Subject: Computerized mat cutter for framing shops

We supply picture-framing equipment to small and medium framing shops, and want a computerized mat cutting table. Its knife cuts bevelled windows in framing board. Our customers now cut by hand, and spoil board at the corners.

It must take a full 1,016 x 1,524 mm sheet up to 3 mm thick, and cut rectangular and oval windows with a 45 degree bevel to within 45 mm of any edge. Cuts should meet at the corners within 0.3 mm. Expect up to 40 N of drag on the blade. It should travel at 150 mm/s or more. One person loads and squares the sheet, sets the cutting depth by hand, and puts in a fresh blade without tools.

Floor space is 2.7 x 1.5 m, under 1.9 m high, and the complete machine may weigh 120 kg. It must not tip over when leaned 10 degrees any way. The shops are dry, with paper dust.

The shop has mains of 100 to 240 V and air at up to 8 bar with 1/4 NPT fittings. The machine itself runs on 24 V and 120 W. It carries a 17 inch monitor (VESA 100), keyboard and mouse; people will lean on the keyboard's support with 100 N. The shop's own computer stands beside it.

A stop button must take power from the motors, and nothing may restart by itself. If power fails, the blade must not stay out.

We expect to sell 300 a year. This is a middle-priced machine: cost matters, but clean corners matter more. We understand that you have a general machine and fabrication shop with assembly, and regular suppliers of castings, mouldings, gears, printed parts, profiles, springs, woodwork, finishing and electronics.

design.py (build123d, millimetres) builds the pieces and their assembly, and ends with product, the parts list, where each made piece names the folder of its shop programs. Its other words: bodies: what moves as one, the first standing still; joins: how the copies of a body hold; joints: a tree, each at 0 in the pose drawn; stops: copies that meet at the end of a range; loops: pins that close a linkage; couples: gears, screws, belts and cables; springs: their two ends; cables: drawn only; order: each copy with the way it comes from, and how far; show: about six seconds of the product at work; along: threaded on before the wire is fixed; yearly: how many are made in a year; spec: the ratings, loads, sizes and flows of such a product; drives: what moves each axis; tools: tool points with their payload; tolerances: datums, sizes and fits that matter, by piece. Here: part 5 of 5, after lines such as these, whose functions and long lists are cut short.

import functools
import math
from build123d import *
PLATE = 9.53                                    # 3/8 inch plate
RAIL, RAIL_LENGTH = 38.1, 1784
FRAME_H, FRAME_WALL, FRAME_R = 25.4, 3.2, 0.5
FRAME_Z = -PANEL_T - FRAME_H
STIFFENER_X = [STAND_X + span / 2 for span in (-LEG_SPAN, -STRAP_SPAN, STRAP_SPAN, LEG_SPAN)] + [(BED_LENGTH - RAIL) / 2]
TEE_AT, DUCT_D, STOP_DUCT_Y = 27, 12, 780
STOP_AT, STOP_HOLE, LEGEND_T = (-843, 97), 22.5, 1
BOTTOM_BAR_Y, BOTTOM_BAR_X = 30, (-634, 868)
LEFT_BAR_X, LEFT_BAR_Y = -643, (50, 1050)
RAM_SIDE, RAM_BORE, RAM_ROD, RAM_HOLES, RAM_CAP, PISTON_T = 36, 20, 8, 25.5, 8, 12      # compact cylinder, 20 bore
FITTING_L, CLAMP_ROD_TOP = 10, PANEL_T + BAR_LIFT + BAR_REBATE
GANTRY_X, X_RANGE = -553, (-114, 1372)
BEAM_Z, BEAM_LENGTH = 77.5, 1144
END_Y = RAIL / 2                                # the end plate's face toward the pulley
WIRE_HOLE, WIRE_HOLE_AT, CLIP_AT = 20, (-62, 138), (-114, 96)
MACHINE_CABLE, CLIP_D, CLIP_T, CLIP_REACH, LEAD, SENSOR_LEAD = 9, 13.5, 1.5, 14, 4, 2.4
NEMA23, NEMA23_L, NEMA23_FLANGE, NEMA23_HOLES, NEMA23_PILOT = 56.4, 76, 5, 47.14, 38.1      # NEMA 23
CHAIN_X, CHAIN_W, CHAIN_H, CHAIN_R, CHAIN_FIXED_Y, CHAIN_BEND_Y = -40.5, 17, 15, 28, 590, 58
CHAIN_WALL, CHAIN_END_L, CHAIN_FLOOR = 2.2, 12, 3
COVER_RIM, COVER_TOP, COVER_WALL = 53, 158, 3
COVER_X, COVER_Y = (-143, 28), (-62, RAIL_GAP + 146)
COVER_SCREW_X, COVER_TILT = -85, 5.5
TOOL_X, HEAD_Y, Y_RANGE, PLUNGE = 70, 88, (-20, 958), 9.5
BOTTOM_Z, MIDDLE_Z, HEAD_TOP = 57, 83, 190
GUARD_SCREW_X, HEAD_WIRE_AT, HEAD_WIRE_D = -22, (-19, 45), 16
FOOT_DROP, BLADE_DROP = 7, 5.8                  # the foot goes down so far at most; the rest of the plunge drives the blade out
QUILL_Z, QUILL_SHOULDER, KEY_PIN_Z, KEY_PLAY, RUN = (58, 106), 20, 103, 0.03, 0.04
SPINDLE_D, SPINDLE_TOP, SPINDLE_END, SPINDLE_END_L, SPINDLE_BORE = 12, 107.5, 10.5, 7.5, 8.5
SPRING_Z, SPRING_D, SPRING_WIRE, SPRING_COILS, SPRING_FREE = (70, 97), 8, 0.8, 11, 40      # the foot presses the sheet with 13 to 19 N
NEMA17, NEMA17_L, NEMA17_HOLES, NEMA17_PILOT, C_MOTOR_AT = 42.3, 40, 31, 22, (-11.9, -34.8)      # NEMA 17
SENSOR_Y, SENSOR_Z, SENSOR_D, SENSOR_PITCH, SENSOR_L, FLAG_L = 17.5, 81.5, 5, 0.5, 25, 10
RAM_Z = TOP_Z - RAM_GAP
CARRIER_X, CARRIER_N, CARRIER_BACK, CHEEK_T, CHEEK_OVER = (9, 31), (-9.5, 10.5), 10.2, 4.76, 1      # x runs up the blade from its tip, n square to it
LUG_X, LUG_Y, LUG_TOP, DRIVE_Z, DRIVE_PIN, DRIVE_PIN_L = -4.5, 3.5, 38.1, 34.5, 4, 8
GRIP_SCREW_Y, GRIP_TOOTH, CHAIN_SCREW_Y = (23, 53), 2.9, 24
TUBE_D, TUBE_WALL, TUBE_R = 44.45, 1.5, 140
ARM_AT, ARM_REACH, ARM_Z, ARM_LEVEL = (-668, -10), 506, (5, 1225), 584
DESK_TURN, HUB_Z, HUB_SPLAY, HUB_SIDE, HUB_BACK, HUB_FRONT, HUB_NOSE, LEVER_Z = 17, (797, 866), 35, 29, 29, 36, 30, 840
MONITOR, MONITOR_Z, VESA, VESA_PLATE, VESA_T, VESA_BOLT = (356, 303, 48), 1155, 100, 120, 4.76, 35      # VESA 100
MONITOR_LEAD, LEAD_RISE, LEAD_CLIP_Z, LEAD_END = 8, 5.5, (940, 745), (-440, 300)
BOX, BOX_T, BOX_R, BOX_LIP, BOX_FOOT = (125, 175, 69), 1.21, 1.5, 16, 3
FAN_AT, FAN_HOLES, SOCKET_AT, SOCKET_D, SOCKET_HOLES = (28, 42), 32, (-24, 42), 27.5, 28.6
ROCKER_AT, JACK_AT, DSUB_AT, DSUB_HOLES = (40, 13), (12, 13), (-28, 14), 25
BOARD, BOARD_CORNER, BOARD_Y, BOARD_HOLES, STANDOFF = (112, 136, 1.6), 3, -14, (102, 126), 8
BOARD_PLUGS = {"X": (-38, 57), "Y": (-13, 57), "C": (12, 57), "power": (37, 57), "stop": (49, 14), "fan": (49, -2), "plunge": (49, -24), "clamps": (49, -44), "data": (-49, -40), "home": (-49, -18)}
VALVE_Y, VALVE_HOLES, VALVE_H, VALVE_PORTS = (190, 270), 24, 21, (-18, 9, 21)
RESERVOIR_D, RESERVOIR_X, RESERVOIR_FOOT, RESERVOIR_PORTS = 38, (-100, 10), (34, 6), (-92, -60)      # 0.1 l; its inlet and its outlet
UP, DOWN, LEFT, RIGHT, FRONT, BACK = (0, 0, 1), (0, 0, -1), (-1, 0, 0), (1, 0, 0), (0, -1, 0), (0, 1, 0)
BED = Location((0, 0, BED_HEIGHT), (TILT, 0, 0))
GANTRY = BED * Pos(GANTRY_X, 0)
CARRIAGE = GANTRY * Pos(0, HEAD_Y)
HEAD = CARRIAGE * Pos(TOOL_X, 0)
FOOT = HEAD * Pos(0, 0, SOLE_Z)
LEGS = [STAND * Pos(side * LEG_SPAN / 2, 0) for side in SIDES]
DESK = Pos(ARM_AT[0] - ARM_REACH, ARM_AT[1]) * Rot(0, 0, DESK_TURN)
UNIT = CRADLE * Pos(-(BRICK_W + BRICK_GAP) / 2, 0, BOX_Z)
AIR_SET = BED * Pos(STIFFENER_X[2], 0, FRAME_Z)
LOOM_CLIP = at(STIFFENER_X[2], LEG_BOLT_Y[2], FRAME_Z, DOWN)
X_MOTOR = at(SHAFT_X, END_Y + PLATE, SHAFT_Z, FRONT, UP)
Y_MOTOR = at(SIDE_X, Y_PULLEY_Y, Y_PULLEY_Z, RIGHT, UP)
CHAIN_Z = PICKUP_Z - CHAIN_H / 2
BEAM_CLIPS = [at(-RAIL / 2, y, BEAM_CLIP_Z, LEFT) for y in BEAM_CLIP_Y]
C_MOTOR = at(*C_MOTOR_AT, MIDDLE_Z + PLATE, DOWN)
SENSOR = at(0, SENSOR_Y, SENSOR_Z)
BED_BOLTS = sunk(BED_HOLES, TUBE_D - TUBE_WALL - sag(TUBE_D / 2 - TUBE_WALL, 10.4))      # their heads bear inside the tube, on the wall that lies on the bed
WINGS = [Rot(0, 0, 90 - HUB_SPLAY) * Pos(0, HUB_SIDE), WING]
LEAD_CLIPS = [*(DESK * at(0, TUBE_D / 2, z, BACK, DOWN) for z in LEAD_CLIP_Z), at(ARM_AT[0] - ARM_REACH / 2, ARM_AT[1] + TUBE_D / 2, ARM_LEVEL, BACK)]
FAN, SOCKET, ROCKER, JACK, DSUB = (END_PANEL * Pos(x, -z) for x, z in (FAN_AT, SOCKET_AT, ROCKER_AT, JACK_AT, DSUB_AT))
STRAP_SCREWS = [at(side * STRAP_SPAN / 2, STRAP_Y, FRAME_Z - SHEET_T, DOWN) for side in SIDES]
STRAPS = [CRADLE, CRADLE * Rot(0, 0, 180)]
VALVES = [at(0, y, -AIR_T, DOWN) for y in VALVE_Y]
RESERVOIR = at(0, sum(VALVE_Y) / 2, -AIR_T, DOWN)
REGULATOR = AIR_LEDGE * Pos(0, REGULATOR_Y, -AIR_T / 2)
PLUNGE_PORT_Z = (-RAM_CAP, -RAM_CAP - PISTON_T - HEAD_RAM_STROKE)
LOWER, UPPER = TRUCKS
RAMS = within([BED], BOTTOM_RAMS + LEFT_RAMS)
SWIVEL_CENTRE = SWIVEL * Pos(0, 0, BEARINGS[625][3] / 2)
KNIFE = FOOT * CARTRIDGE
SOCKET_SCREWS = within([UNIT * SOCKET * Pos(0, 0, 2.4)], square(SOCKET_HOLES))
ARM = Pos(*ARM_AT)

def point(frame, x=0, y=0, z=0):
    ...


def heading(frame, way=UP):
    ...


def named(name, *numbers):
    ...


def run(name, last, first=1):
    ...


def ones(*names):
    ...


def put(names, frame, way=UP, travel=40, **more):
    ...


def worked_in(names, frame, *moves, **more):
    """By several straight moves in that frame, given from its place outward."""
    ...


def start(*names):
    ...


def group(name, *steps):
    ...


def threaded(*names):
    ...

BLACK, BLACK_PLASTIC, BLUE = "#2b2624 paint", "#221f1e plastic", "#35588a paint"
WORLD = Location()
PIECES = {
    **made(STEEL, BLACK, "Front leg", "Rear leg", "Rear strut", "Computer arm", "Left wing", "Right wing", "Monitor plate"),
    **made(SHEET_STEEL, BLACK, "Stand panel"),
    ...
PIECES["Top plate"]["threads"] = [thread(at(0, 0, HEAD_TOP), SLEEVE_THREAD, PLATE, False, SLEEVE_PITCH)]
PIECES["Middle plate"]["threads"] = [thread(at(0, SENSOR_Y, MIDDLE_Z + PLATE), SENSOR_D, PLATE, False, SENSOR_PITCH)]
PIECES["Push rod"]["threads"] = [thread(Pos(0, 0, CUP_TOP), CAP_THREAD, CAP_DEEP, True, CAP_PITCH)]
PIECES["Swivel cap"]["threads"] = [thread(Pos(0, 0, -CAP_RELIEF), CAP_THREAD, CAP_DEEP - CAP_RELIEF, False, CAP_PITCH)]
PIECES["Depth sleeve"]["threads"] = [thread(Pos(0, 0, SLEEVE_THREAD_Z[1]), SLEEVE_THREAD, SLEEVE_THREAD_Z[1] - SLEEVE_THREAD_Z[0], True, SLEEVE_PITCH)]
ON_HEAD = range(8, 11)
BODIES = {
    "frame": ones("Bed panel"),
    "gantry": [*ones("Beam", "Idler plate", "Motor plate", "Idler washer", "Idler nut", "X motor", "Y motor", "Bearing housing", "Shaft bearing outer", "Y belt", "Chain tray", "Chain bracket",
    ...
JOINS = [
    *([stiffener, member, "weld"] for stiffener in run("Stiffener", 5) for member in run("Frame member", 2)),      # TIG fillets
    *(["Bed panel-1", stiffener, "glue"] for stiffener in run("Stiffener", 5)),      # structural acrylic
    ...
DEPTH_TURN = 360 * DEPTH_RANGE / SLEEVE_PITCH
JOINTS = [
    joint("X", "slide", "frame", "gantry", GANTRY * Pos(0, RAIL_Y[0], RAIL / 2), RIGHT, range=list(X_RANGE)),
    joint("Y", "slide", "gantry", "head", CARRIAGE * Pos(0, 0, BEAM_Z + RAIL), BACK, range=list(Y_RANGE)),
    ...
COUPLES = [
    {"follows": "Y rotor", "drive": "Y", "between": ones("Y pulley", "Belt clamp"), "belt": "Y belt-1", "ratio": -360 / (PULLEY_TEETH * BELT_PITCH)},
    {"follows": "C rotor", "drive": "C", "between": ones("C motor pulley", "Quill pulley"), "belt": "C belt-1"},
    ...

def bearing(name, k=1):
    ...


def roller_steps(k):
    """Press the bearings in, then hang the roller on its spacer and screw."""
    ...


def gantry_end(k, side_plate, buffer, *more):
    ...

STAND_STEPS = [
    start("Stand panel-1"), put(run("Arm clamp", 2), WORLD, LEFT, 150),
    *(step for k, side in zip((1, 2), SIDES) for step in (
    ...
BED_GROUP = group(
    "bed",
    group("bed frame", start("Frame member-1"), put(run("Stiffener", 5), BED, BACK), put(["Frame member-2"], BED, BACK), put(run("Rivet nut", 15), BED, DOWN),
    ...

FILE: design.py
HEAD_GROUP = group(
    "head",
    group("knife drive", start("Middle plate-1"), put(["Head grommet-2"], BED), put(bearing("Quill bearing", 2), BED, DOWN), put(ones("C motor", "C rotor"), BED), put(run("C motor screw", 3), BED, DOWN),
          put(ones("C motor pulley"), BED, DOWN), put(["C set screw, thread lock-1"], BED, RIGHT, 10),
          group("quill", start("Quill-1"), put(ones("Quill pulley"), BED, UP, 50), put(ones("Flag set screw, thread lock"), BED, BACK)), put(["@quill"], BED, DOWN, 60),
          threaded("C belt-1"), put(ones("C home sensor"), BED), put(ones("Sensor nut"), BED),      # the belt goes on with the motor slid in
          group("bottom plate", start("Bottom plate-1"), put(["Head grommet-1"], BED), put(bearing("Quill bearing"), BED)), put(["@bottom plate"], BED, DOWN)),
    start("Back plate-1"), put(run("Head dowel", 4), BED, RIGHT), put(run("Head dowel", 6, 5), BED), put(named("Eccentric nut", 5, 6), BED, RIGHT), put(["@knife drive"], BED, RIGHT), put(run("Deck screw", 4), BED, LEFT),
    *(step for k in ON_HEAD for step in roller_steps(k)),
    group("plunge", start("Top plate-1"), put(ones("Depth sleeve"), BED, DOWN), put(ones("Drag screw"), BED, RIGHT), put(run("Cylinder spacer", 4), BED, DOWN), put(ones("Plunge cylinder", "Plunge rod"), BED, DOWN),
          put(run("Plunge cylinder screw", 4), BED, DOWN, 50), put(ones("Stop washer"), BED), put(ones("Stop washer screw, thread lock"), BED),
          put(ones("Swivel cap"), BED, DOWN), put(bearing("Swivel"), BED, DOWN), put(ones("Swivel screw, thread lock"), BED, DOWN),
          group("spindle", start("Push rod-1"), put(ones("Foot spring"), BED, DOWN, 70), put(ones("Spindle"), BED, DOWN, 80), put(ones("Key pin"), BED, BACK)), put(["@spindle"], BED, DOWN)),
    put(["@plunge"], BED, UP, 150), put(run("Top screw", 2), BED), put(ones("Fascia"), BED),
    group("dial", start("Depth dial-1"), put(ones("Grip ring"), BED)), put(["@dial"], BED), put(ones("Dial set screw"), BED, BACK),
    put(ones("Head cover"), BED, RIGHT, 100), put(["Head cover screw-1"], BED, FRONT, 10), put(["Head cover screw-2"], BED, BACK, 10))

GANTRY_GROUP = group(
    "gantry", start("Beam-1"), put(run("Beam nut", 9), BED, FRONT, BEAM_LENGTH), put(ones("Belt clamp"), BED, FRONT, 160),
    gantry_end(0, "Idler plate-1", "Gantry buffer-1", put(run("Striker", 2), BED, DOWN), put(run("Striker screw, thread lock", 2), BED, UP, 22), put(["Gantry buffer-2"], BED, RIGHT)),
    put(["@gantry end 1"], BED, LEFT, 60), gantry_end(1, "Motor plate-1", "Head buffer-1"), put(["@gantry end 2"], BED, LEFT, 60), put(run("Beam screw", 8), BED, LEFT),
    put(ones("Chain tray"), BED, UP, 120), put(run("Tray screw, thread lock", 2), BED, UP, 12),
    group("X motor", start("X motor-1", "X rotor-1"), put(["X pulley-1"], BED, FRONT), put(["Shaft set screw, thread lock-1"], BED)), put(["@X motor"], BED, BACK, 60), put(run("Motor screw", 4), BED, BACK, 80),
    group("drive shaft", start("Drive tube-1"), put(ones("Coupling"), BED, FRONT), put(ones("Journal"), BED, BACK), put(run("Shaft pin", 2), BED), put(["X pulley-2"], BED, BACK), put(["Shaft set screw, thread lock-2"], BED)),
    put(["@drive shaft"], BED, BACK, BEAM_LENGTH), put(["Shaft set screw, thread lock-4"], BED),
    group("bearing housing", start("Bearing housing-1"), put(bearing("Shaft bearing"), BED, FRONT)), put(["@bearing housing"], BED, BACK), put(run("Housing screw", 4), BED, BACK),
    group("Y motor", start("Y motor-1", "Y rotor-1"), put(ones("Y pulley"), BED, RIGHT), put(["Shaft set screw, thread lock-3"], BED)), put(["@Y motor"], BED, LEFT, 60), put(run("Motor screw", 8, 5), BED, LEFT, 80),
    put(ones("Cable clip", "Gantry grommet"), BED, BACK), put(ones("Clip screw"), BED, BACK), *roller_steps(15), put(ones("Idler washer"), BED, LEFT, 12), put(ones("Idler nut"), BED, LEFT, 12),
    threaded("Y belt-1"),      # its ends go into the belt clamp before that is slid into the beam
    group("pickup arm", start("Pickup arm-1"), put(ones("Chain end"), BED, DOWN), put(["Chain screw-2"], BED, DOWN)), put(["@pickup arm"], BED, RIGHT, 120), put(run("Pickup screw, thread lock", 2), BED, DOWN),
    put(ones("Chain bracket"), BED, LEFT), put(ones("Bracket screw"), BED, LEFT), threaded("Cable chain-1"), put(["Chain screw-1"], BED, DOWN, 20), put(run("Beam clip", 4), BED, LEFT, 20))

ORDER = [
    *STAND_STEPS,
    BED_GROUP, put(["@bed"], BED, UP, 300), *(put(named("Bed bolt", k), BED, DOWN, 60) for k in range(1, 9)),
    GANTRY_GROUP, put(["@gantry"], BED, RIGHT, 1650), put(["Rail nut-16"], BED, RIGHT, 120), put(ones("End stop"), BED), put(["Holder screw-1"], BED, BACK),
    HEAD_GROUP, put(["@head"], BED, FRONT, 240), put(run("Head screw, thread lock", 2), BED, BACK),      # without its foot, the head passes over the lower rail
    put(run("Tensioner slide", 2) + run("Tensioner nut", 4), BED, RIGHT), put(run("Belt shoe", 4), BED), threaded("X belt-1", "X belt loop-1"), threaded("X belt-2", "X belt loop-2"),
    put(run("Belt plate", 4), BED), put(run("Belt screw", 4), BED),
    put(run("Tensioner", 2), BED, RIGHT), put(named("Tensioner screw", 1, 3), BED, FRONT), put(named("Tensioner screw", 2, 4), BED, BACK), put(run("Pull screw", 2), BED, RIGHT),
    # The cover comes out from under the head with its upper end lifted
    worked_in(ones("Gantry cover"), BED * Rot(COVER_TILT, 0, 0), (0, -75, 0), (-220, 0, 0), turn={"at": point(GANTRY, 0, COVER_Y[0], COVER_RIM), "axis": list(RIGHT), "angle": COVER_TILT}), put(run("Cover screw", 2), BED),
    group("carrier", start("Blade carrier-1"), put(ones("Guide rail", "Guide block"), BED, BACK), put(ones("Foot cheek"), BED, FRONT), put(run("Cheek screw", 2), BED, FRONT)),
    group("foot", start("Foot block-1"), put(["@carrier"], BED, FRONT), put(run("Guide screw, thread lock", 4), BED, BACK)), worked_in(["@foot"], BED, (0, 0, -SPINDLE_END_L - 0.5), (0, 90, 0)),
    put(ones("Foot set screw, thread lock", "Drive screw, thread lock"), BED, BACK),
    group("cartridge", start("Cartridge-1"), put(ones("Blade pin"), KNIFE), put(ones("Blade"), KNIFE), put(ones("Blade clamp"), KNIFE), put(ones("Blade screw"), KNIFE)),
    put(["@cartridge"], KNIFE, RIGHT, 90), put(ones("Release body", "Release lever"), BED, FRONT, 25),      # in use, the lever draws the pin back for this
    group("shelf", start("Shelf hub-1"), put(ones("Left wing"), DESK * WINGS[0], BACK), put(ones("Right wing"), DESK * WINGS[1], BACK), put(run("Hub screw", 2), DESK * WINGS[0], BACK),
          put(run("Hub screw", 4, 3), DESK * WINGS[1], BACK), put(ones("Shelf"), WORLD), put(run("Shelf screw", 4), WORLD, DOWN)),
    put(["@shelf"], WORLD, UP, 450), put(ones("Clamp lever"), DESK, FRONT), put(["Tube plug-5"], WORLD),
    put(ones("Monitor plate"), DESK, FRONT), put(run("Monitor bolt", 2), DESK, FRONT), put(ones("Monitor", "Screen"), DESK, FRONT), put(run("Monitor screw", 4), DESK, BACK),
    put(run("Lead clip", 3), WORLD, BACK, 20), put(ones("Keyboard", "Mouse", "Monitor plug"), WORLD),
]


def via(body, frame, *stations):
    """Points of a cable, each (x, y, z, direction) in that frame."""
    return [[body, point(frame, x, y, z), heading(frame, tuple(Vector(way).normalized()))] for x, y, z, way in stations]


def cable(d, finish, *stretches):
    return {"d": d, "finish": finish, "through": [station for stretch in stretches for station in stretch]}


def board_plug(name, way=UP, x=0):
    return BOARD_PLUGS[name][0] + x, BOARD_Y + BOARD_PLUGS[name][1], STANDOFF + BOARD[2], way


def socket_lead(name, d, turn):
    """From a plug on the board to its pins in the machine socket."""
    x, y, _, _ = board_plug(name)
    pin_x, pin_z = SOCKET_AT[0] + 8 * math.cos(math.radians(turn)), SOCKET_AT[1] + 8 * math.sin(math.radians(turn))
    rise = [(x - 18, y + 14, pin_z, (-1, 1, 0))] if y < 20 else []
    return cable(d, GREY, via("frame", UNIT, board_plug(name), *rise, (pin_x, BOX[1] / 2 - 14, pin_z, BACK)))


def plug_tail(x, z):
    return via("frame", UNIT * SOCKET, (x, -z, 58, UP))


def reservoir_port(port, way):
    return via("frame", AIR_SET * RESERVOIR, (RESERVOIR_PORTS[port], 0, RESERVOIR_D + FITTING_L, way))


def valve_port(k, port, way):
    return via("frame", AIR_SET * VALVES[k], (VALVE_PORTS[port], 0, VALVE_H + FITTING_L, way))


def tee(k, side, way):
    return via("frame", RAMS[k], (side * FITTING_L - TEE_AT, TEE_AT, FRAME_Z + FRAME_H / 2, way))


def in_loom(clip, x, y, along):
    """A place in a P-clip, from the middle of its eye."""
    return clip * Pos(along, x - CLIP_REACH, CLIP_D / 2 + CLIP_T + 0.1 + y)


def service_loop(x, y):
    """From the clip behind the bed it hangs free, and comes up round the upper rail to the clip on the gantry."""
    fixed = via("frame", in_loom(BED * LOOM_CLIP * Rot(0, 0, 90), x, y, 0), (-6, 0, 0, RIGHT), (6, 0, 0, RIGHT))
    x, y = CLIP_AT[0] - CLIP_REACH + x, END_Y + PLATE + CLIP_T + CLIP_D / 2 + 0.1 + y
    return fixed + via("frame", WORLD, (190 + x - CLIP_AT[0], 600 + y, 1040, DOWN), (60, 760 + y, 820, LEFT)) + via(
        "gantry", UPPER, (x, y + 20, -130, (0, 1, 1)), (x, y + 48, -10, UP), (x, y + 21, 56, (0, -3, 4)), (x, y, CLIP_AT[1], UP))


def clip_end(x, y):
    return via("gantry", UPPER, (CLIP_AT[0] - CLIP_REACH + x, END_Y + PLATE + CLIP_T + CLIP_D / 2 + LOOM_CABLE + y, CLIP_AT[1] + 6, UP))


def wire_hole(x, z):
    (hole_x, hole_z), face = WIRE_HOLE_AT, END_Y + PLATE
    return via("gantry", UPPER, (hole_x - 28, face + 20 + x, hole_z + z, RIGHT), (hole_x + x, face, hole_z + z, FRONT), (hole_x + x, END_Y, hole_z + z, FRONT))


def chain_run(x, n):
    """Through the chain, n toward the outside of its bend, then under the pickup arm and up into the head."""
    r, middle, bend, (hole_x, hole_y) = CHAIN_R + n, CHAIN_Z + CHAIN_R, CHAIN_BEND_Y - HEAD_Y, HEAD_WIRE_AT
    lane, low, y, rise = CHAIN_X + x, middle - r, hole_y - x, TOOL_X + hole_x + n
    return via("gantry", GANTRY, (lane, CHAIN_FIXED_Y + CHAIN_END_L, middle + r, FRONT)) + via(
        "head", CARRIAGE, (lane, bend, middle + r, FRONT), (lane, bend - r, middle, DOWN), (lane, bend, low, BACK), (lane, CHAIN_SCREW_Y + CHAIN_END_L / 2, low, BACK),
        (CHAIN_X + 15, y, low, RIGHT), (4, y, low, RIGHT), (rise - 14, y, low - 15, RIGHT), (rise, y, low - 1, UP), (rise, y, MIDDLE_Z + PLATE, UP))


def in_clip(k):
    return via("frame", LEAD_CLIPS[k], (0, 0, LEAD_RISE, RIGHT))


def plunge_tube(port, x, lift):
    z, y = RAM_Z + PLUNGE_PORT_Z[port - 1], RAM_SIDE / 2 + FITTING_L
    return cable(LEAD, AIR, valve_port(1, port, UP), via("frame", BED, (150 + 2 * x, 340, -110, (1, 2, 0)), (200 + 2 * x, 640, -60, BACK), (160 + x, 800 + 2 * x, -50, LEFT)), service_loop(0.8 * x, LOOM_TUBES), wire_hole(x, lift), chain_run(x, -2.2),
                 via("head", HEAD, (-14, 46 + x, z - 24, UP), (0, y, z, FRONT)))


GREY, RED, AIR = "#55585c plastic", "#b3261e plastic", "#3b78c8 plastic"
DUCT_Z, AIR_LINE_Y, PANEL_Y = FRAME_Z + FRAME_H / 2, BOTTOM_BAR_Y + TEE_AT, BOX[1] / 2
LOOM_CABLE, LOOM_TUBES = -2.1, 4.1      # from the middle of a P-clip's eye
STOP_FACE = STOP_AT[0], STOP_AT[1] + 20, -35

# Supply rails:
#   mains  at the brick's own fused inlet; its earth is tied to 0 V, and goes on to the chassis, the bed and the stand
#   +24V   the brick, 24 V 5 A, through the jack, the rocker switch and a 5 A fuse on the board; it feeds the fan and the 5 V converter
#   VM     +24V through relay K1 (10 A) and the soft-start switch Q1, 4 A at most; it feeds the three drivers and both valves. One NC contact of the stop button
#          holds K1's coil, the other Q1's gate: either cuts the motors, draws the blade in and opens the clamps. The controller stays on, reads the button and VM,
#          and turns Q1 on again only when the operator confirms; so K1 closes without current, and Q1 charges the drivers' capacitors with 2.3 A.
#          At rest K1 lays 3.3 ohms across VM, through Q1's diode: the Y motor then brakes the head, which sinks onto its buffer at about 0.1 m/s with the blade inside the foot
#   +5V    a converter on the board, 1 A; controller, drivers' logic and serial line
#   air    8 bar at the 1/4 NPT inlet, 4 bar after the filter regulator; the plunge valve draws on its reservoir
# Loads (the steppers run open loop and have no encoder or brake; X and Y are homed by hand against the magnet and the head's lower buffer, C turns to its sensor):
#   X, Y and C motors   2, 2 and 1.5 A a phase, from drivers U2, U3 and U4 (2.2 A); 4 x 0.5 mm2 each, through the machine socket and the machine cable; C goes on through the chain
#   plunge and clamp valves   125 mA each, from Q3 and Q4 with their diodes; 2 x 0.25 mm2 each, through the machine socket
#   C home sensor   10 mA from VM, read by the controller; 3 x 0.14 mm2, through the machine socket, the machine cable and the chain
#   stop button   4 x 0.25 mm2, through the machine socket;   fan   60 mA, its own lead;   computer   RS-232 at the D-sub socket
CABLES = [
    # supply
    cable(LEAD, BLACK_PLASTIC, via("frame", UNIT, (BOX[0] / 2 + 14, PANEL_Y, JACK_AT[1], BACK), (BOX[0] / 2 + 14, PANEL_Y + 32, JACK_AT[1], BACK), (43, PANEL_Y + 63, JACK_AT[1], LEFT), (JACK_AT[0], PANEL_Y + 32, JACK_AT[1], FRONT))),
    cable(1.8, RED, via("frame", UNIT, (JACK_AT[0] + 2, PANEL_Y - 13, JACK_AT[1], FRONT), (26, PANEL_Y - 27, JACK_AT[1], RIGHT), (ROCKER_AT[0] - 2.5, PANEL_Y - 17, ROCKER_AT[1], BACK))),
    cable(1.8, RED, via("frame", UNIT, (ROCKER_AT[0] + 2.5, PANEL_Y - 17, ROCKER_AT[1], FRONT), (42, 61, 23, UP), (40, 52, 33, FRONT), board_plug("power", DOWN, -2))),
    cable(1.8, BLACK_PLASTIC, via("frame", UNIT, (JACK_AT[0] - 2, PANEL_Y - 13, JACK_AT[1], FRONT), (11, 64, 26, UP), (28, 52, 39, (1, -0.6, 0)), board_plug("power", DOWN, 2))),
    # in the control unit
    *(socket_lead(name, d, turn) for name, d, turn in (("X", LEAD, 180), ("Y", LEAD, 250), ("C", LEAD, 310), ("stop", 3.5, 10), ("plunge", 3, 55), ("clamps", 3, 100))),
    cable(3, GREY, via("frame", UNIT, board_plug("home"), (-44, 5, SOCKET_AT[1] + 5, BACK), (SOCKET_AT[0] - 6, PANEL_Y - 14, SOCKET_AT[1] + 5, BACK))),
    *(cable(1.4, colour, via("frame", UNIT, (FAN_AT[0] + 19, PANEL_Y - BOX_T - 10, FAN_AT[1] - 8 - x, FRONT), (53 + x, 30, 34 - x, FRONT), board_plug("fan", DOWN, x))) for colour, x in ((RED, 2), (BLACK_PLASTIC, -2))),
    cable(3, GREY, via("frame", UNIT, (DSUB_AT[0], PANEL_Y - BOX_T - 9, DSUB_AT[1], FRONT), (-42, 62, 19, (-1, -0.8, 0.3)), (-54, 30, 28, FRONT), (-52, -30, 28, FRONT), board_plug("data", DOWN))),
    # behind the bed
    cable(3.5, GREY, plug_tail(-4.5, 4), via("frame", BED, *((x + side * RAIL / 2, STOP_DUCT_Y, DUCT_Z, LEFT) for x in STIFFENER_X[1::-1] for side in (1, -1)), (LEFT_BAR_X - TEE_AT, STOP_DUCT_Y, -28, LEFT),
                                             (STOP_AT[0], 600, -28, FRONT), (*STOP_FACE, FRONT))),
    *(cable(3.5, GREY, plug_tail(4.5 * k, 6 - 2 * k), via("frame", BED, (10, 735 - 6 * k, -40, RIGHT), (130, 735 - 6 * k, -40, RIGHT), (190 - 6 * k, 660, -40, FRONT), (190 - 6 * k, y + 40, -40, FRONT)),
            via("frame", AIR_SET * VALVES[k], (55, 0, VALVE_H / 2, LEFT))) for k, y in enumerate(VALVE_Y)),
    cable(3, "copper", via("frame", STRAPS[1] * STRAP_SCREWS[1], (5, 0, 1.6, RIGHT), (60, 0, 12, RIGHT)), via("frame", LEGS[0] * BED_BOLTS[1], (45, 0, 75, LEFT), (3.5, 0, 45, DOWN), (3.5, 0, 2.5, DOWN))),      # earth strap, a bare braid
    cable(2, "copper", via("frame", SOCKET_SCREWS[0], (0, 0, 1.6, UP)), via("frame", UNIT, (-72, PANEL_Y + 18, 42, (-2, -1, -0.3))), via("frame", STRAPS[0] * STRAP_SCREWS[0], (0, -5.5, 1.6, BACK))),      # earth lead
    # the monitor's mains and video leads go to the user's computer; they are drawn as one
    cable(MONITOR_LEAD, BLACK_PLASTIC, via("frame", DESK, (45, -TUBE_D / 2 - VESA_T, MONITOR_Z - 80, BACK), (18, 30, MONITOR_Z - 135, (-1, 0.3, -2))), in_clip(0), via("frame", DESK, (0, 36, HUB_Z[1] + 8, DOWN), (0, 36, HUB_Z[0] - 4, DOWN)), in_clip(1),
          via("frame", ARM, (41 - ARM_REACH, 29, ARM_LEVEL + 41, (1, 0, -1))), in_clip(2), via("frame", ARM, (-41, 29, ARM_LEVEL - 41, (1, 0, -1)), (-2, 42, 465, (0.1, 0.5, -1)), (40, 84, 426, (3, 0.6, 0)), (130, 130, 330, DOWN)),
          via("frame", Pos(*LEAD_END), (-70, -30, 60, (0.5, 0.6, -1)), (0, 0, 7.5, RIGHT))),
    # air
    cable(6, AIR, via("frame", AIR_SET * REGULATOR, (22 + FITTING_L, 3.2, -22, RIGHT)), via("frame", BED, (169, 350, -100, FRONT), (85, VALVE_Y[0] + 35, -113, (-0.3, -1, 0))), valve_port(0, 0, DOWN)),
    cable(6, AIR, via("frame", AIR_SET * REGULATOR, (22 + FITTING_L, -3.2, -22, RIGHT)), via("frame", BED, (161, 350, -100, FRONT), (85, 312, -92, (-1, -0.4, 0))), reservoir_port(0, DOWN)),
    cable(6, AIR, reservoir_port(1, UP), via("frame", BED, (57, 250, -110, (1, 1, 0))), valve_port(1, 0, DOWN)),
    cable(LEAD, AIR, valve_port(0, 1, UP), via("frame", BED, (70, 150, -85, (-1, -1, 0)), (10, AIR_LINE_Y + 15, -30, (-2, -1, 1))), tee(1, 1, LEFT)),
    cable(LEAD, AIR, valve_port(0, 2, UP), via("frame", BED, (160, 150, -85, (1, -1, 0)), (260, AIR_LINE_Y + 15, -30, (3, -1, 1))), tee(2, -1, RIGHT)),
    cable(LEAD, AIR, tee(1, -1, LEFT), tee(0, 1, LEFT)),
    cable(LEAD, AIR, tee(0, -1, LEFT), via("frame", BED, (LEFT_BAR_X + 10, AIR_LINE_Y, DUCT_Z, LEFT)), tee(4, -1, RIGHT)),
    *(cable(LEAD, AIR, tee(k, 1, RIGHT), tee(k + 1, -1, RIGHT)) for k in (2, 4, 5)),
    plunge_tube(1, -2.6, 2.6), plunge_tube(2, 2.6, 2.6),
    # to the gantry and the head
    cable(MACHINE_CABLE, BLACK_PLASTIC, plug_tail(0, -3), via("frame", BED, (0, 800, -45, (1, 1, 0)), (50, 815, -42, RIGHT)), service_loop(0, LOOM_CABLE), clip_end(0, 0.1)),
    cable(LEAD, GREY, clip_end(0, 2.4), via("gantry", UPPER * Y_MOTOR, (NEMA23 / 2 + 3, 0, -NEMA23_L, UP))),
    cable(LEAD, GREY, clip_end(-2.2, -1.2), wire_hole(2.6, -2.6), *(via("gantry", GANTRY * clip, (8, 0, LEAD_RISE, LEFT), (-8, 0, LEAD_RISE, LEFT)) for clip in BEAM_CLIPS[::-1]),
          via("gantry", LOWER * X_MOTOR, (NEMA23 / 2 + 3, 0, -NEMA23_L, UP))),
    cable(LEAD, GREY, clip_end(2.2, -1.2), wire_hole(-2.6, -2.6), chain_run(-1.8, 2.2), via("head", HEAD, (4, 32, 122, (1, -0.7, 0.3)), (21, 2, 127.5, FRONT)), via("head", HEAD * C_MOTOR, (NEMA17 / 2 + 3, -8, 5 - NEMA17_L, BACK))),
    cable(SENSOR_LEAD, BLACK_PLASTIC, clip_end(3.2, 2.2), wire_hole(0, -5.8), chain_run(2.2, 2.2), via("head", HEAD, (-8, 30, 120, (1, -1.5, 0))), via("head", HEAD * SENSOR, (0, 0, SENSOR_L, DOWN))),
]

MAT_WINDOW = [(60, 140), (1100, 140), (1100, 780), (60, 780)]


def bevel_cut(side):
    """The head stands still while the foot comes down and the blade goes in along its bevel, and while both come back."""
    (x0, y0), (x1, y1), landed = MAT_WINDOW[side], MAT_WINDOW[(side + 1) % 4], {"plunge": FOOT_DROP, "foot slide": 0}
    return [{"move": {"X": x0, "Y": y0, "C": 90 * (side - 1)}, "seconds": 0.2 if side else 0.8}, {"move": landed, "seconds": 0.12},
            {"move": {"plunge": PLUNGE, "foot slide": PLUNGE - FOOT_DROP}, "seconds": 0.08}, {"move": {"X": x1, "Y": y1}, "seconds": (1.2, 0.8)[side % 2], "steady": True},
            {"move": landed, "seconds": 0.08}, {"move": {"plunge": 0}, "seconds": 0.12}]


product = {
    "name": "Computerized mat cutter, a gantry robot with a tangential knife",
    "yearly": 300,

    "pieces": PIECES,
    "bodies": BODIES,
    "joins": JOINS,
    "joints": JOINTS,
    "stops": [
        {"joint": "X", "at": X_RANGE[0], "between": ["Striker-1", "Magnet holder-1"]},
        {"joint": "X", "at": X_RANGE[1], "between": ["Gantry buffer-2", "End stop-1"]},
        {"joint": "Y", "at": Y_RANGE[0], "between": ["Pickup arm-1", "Gantry buffer-1"]},
        {"joint": "Y", "at": Y_RANGE[1], "between": ["Pickup arm-1", "Head buffer-1"]},
        {"joint": "plunge", "at": PLUNGE, "between": ones("Stop washer", "Depth sleeve")},
        *({"joint": "foot slide", "at": end, "between": ones("Key pin", "Push rod")} for end in (0, BLADE_DROP)),
        {"joint": "depth", "at": 0, "between": ones("Depth sleeve", "Plunge cylinder")},
        {"joint": "depth", "at": DEPTH_TURN, "between": ones("Depth sleeve", "Top plate")},
    ],
    "loops": [{"between": ["piston", "push rod"], "at": point(SWIVEL_CENTRE), "axis": heading(BED)},
              {"between": ["blade carrier", "push rod"], "type": "slot", "at": point(FOOT, 0, (LUG_Y + CARRIER_BACK) / 2, DRIVE_Z), "axis": heading(BED, BACK), "along": heading(BED, RIGHT)}],
    "springs": [{"copy": "Foot spring-1", "from": ["foot", point(HEAD, 0, 0, SPRING_Z[0])], "to": ["push rod", point(HEAD, 0, 0, SPRING_Z[1])]}],
    "couples": COUPLES,
    "cables": CABLES,
    "drives": [
        {"joint": "X", "by": ones("X motor", "X rotor"), "rated": 85, "peak": 140, "speed": 190},
        {"joint": "Y", "by": ones("Y motor", "Y rotor"), "rated": 85, "peak": 140, "speed": 190},
        {"joint": "C", "by": ones("C motor", "C rotor"), "rated": 0.75, "peak": 1.2, "speed": 720},
        {"joint": "plunge", "by": ones("Plunge cylinder", "Plunge rod"), "rated": 95, "peak": 105, "speed": 60},
        {"joint": "bottom clamp", "by": ["Clamp cylinder-2", "Clamp rod-2"], "rated": 95, "peak": 105, "speed": 50},
        {"joint": "left clamp", "by": ["Clamp cylinder-6", "Clamp rod-6"], "rated": 95, "peak": 105, "speed": 50},
    ],
    "tools": [{"on": "Blade-1", "at": point(KNIFE, 0.5), "payload_kg": 0.1}],
    "tolerances": {"Quill": {"features": [{"at": [0, 0, MIDDLE_Z], "d": SPINDLE_D, "size": "H7"}]}, "Spindle": {"features": [{"at": [0, 0, MIDDLE_Z], "d": SPINDLE_D - RUN, "size": "h7"}]}},
    "order": ORDER,
    "show": [
        {"move": {"bottom clamp": 3.8, "left clamp": 3.8}, "seconds": 0.2},
        *(step for side in range(4) for step in bevel_cut(side)),
        {"move": {"X": 0, "Y": 0, "C": 0, "bottom clamp": 0, "left clamp": 0}, "seconds": 0.6},
    ],
    "spec": {"grams": 100000, "volts": 24, "watts": 120, "mates": [["Monitor plate-1", "VESA 100"]]},
}
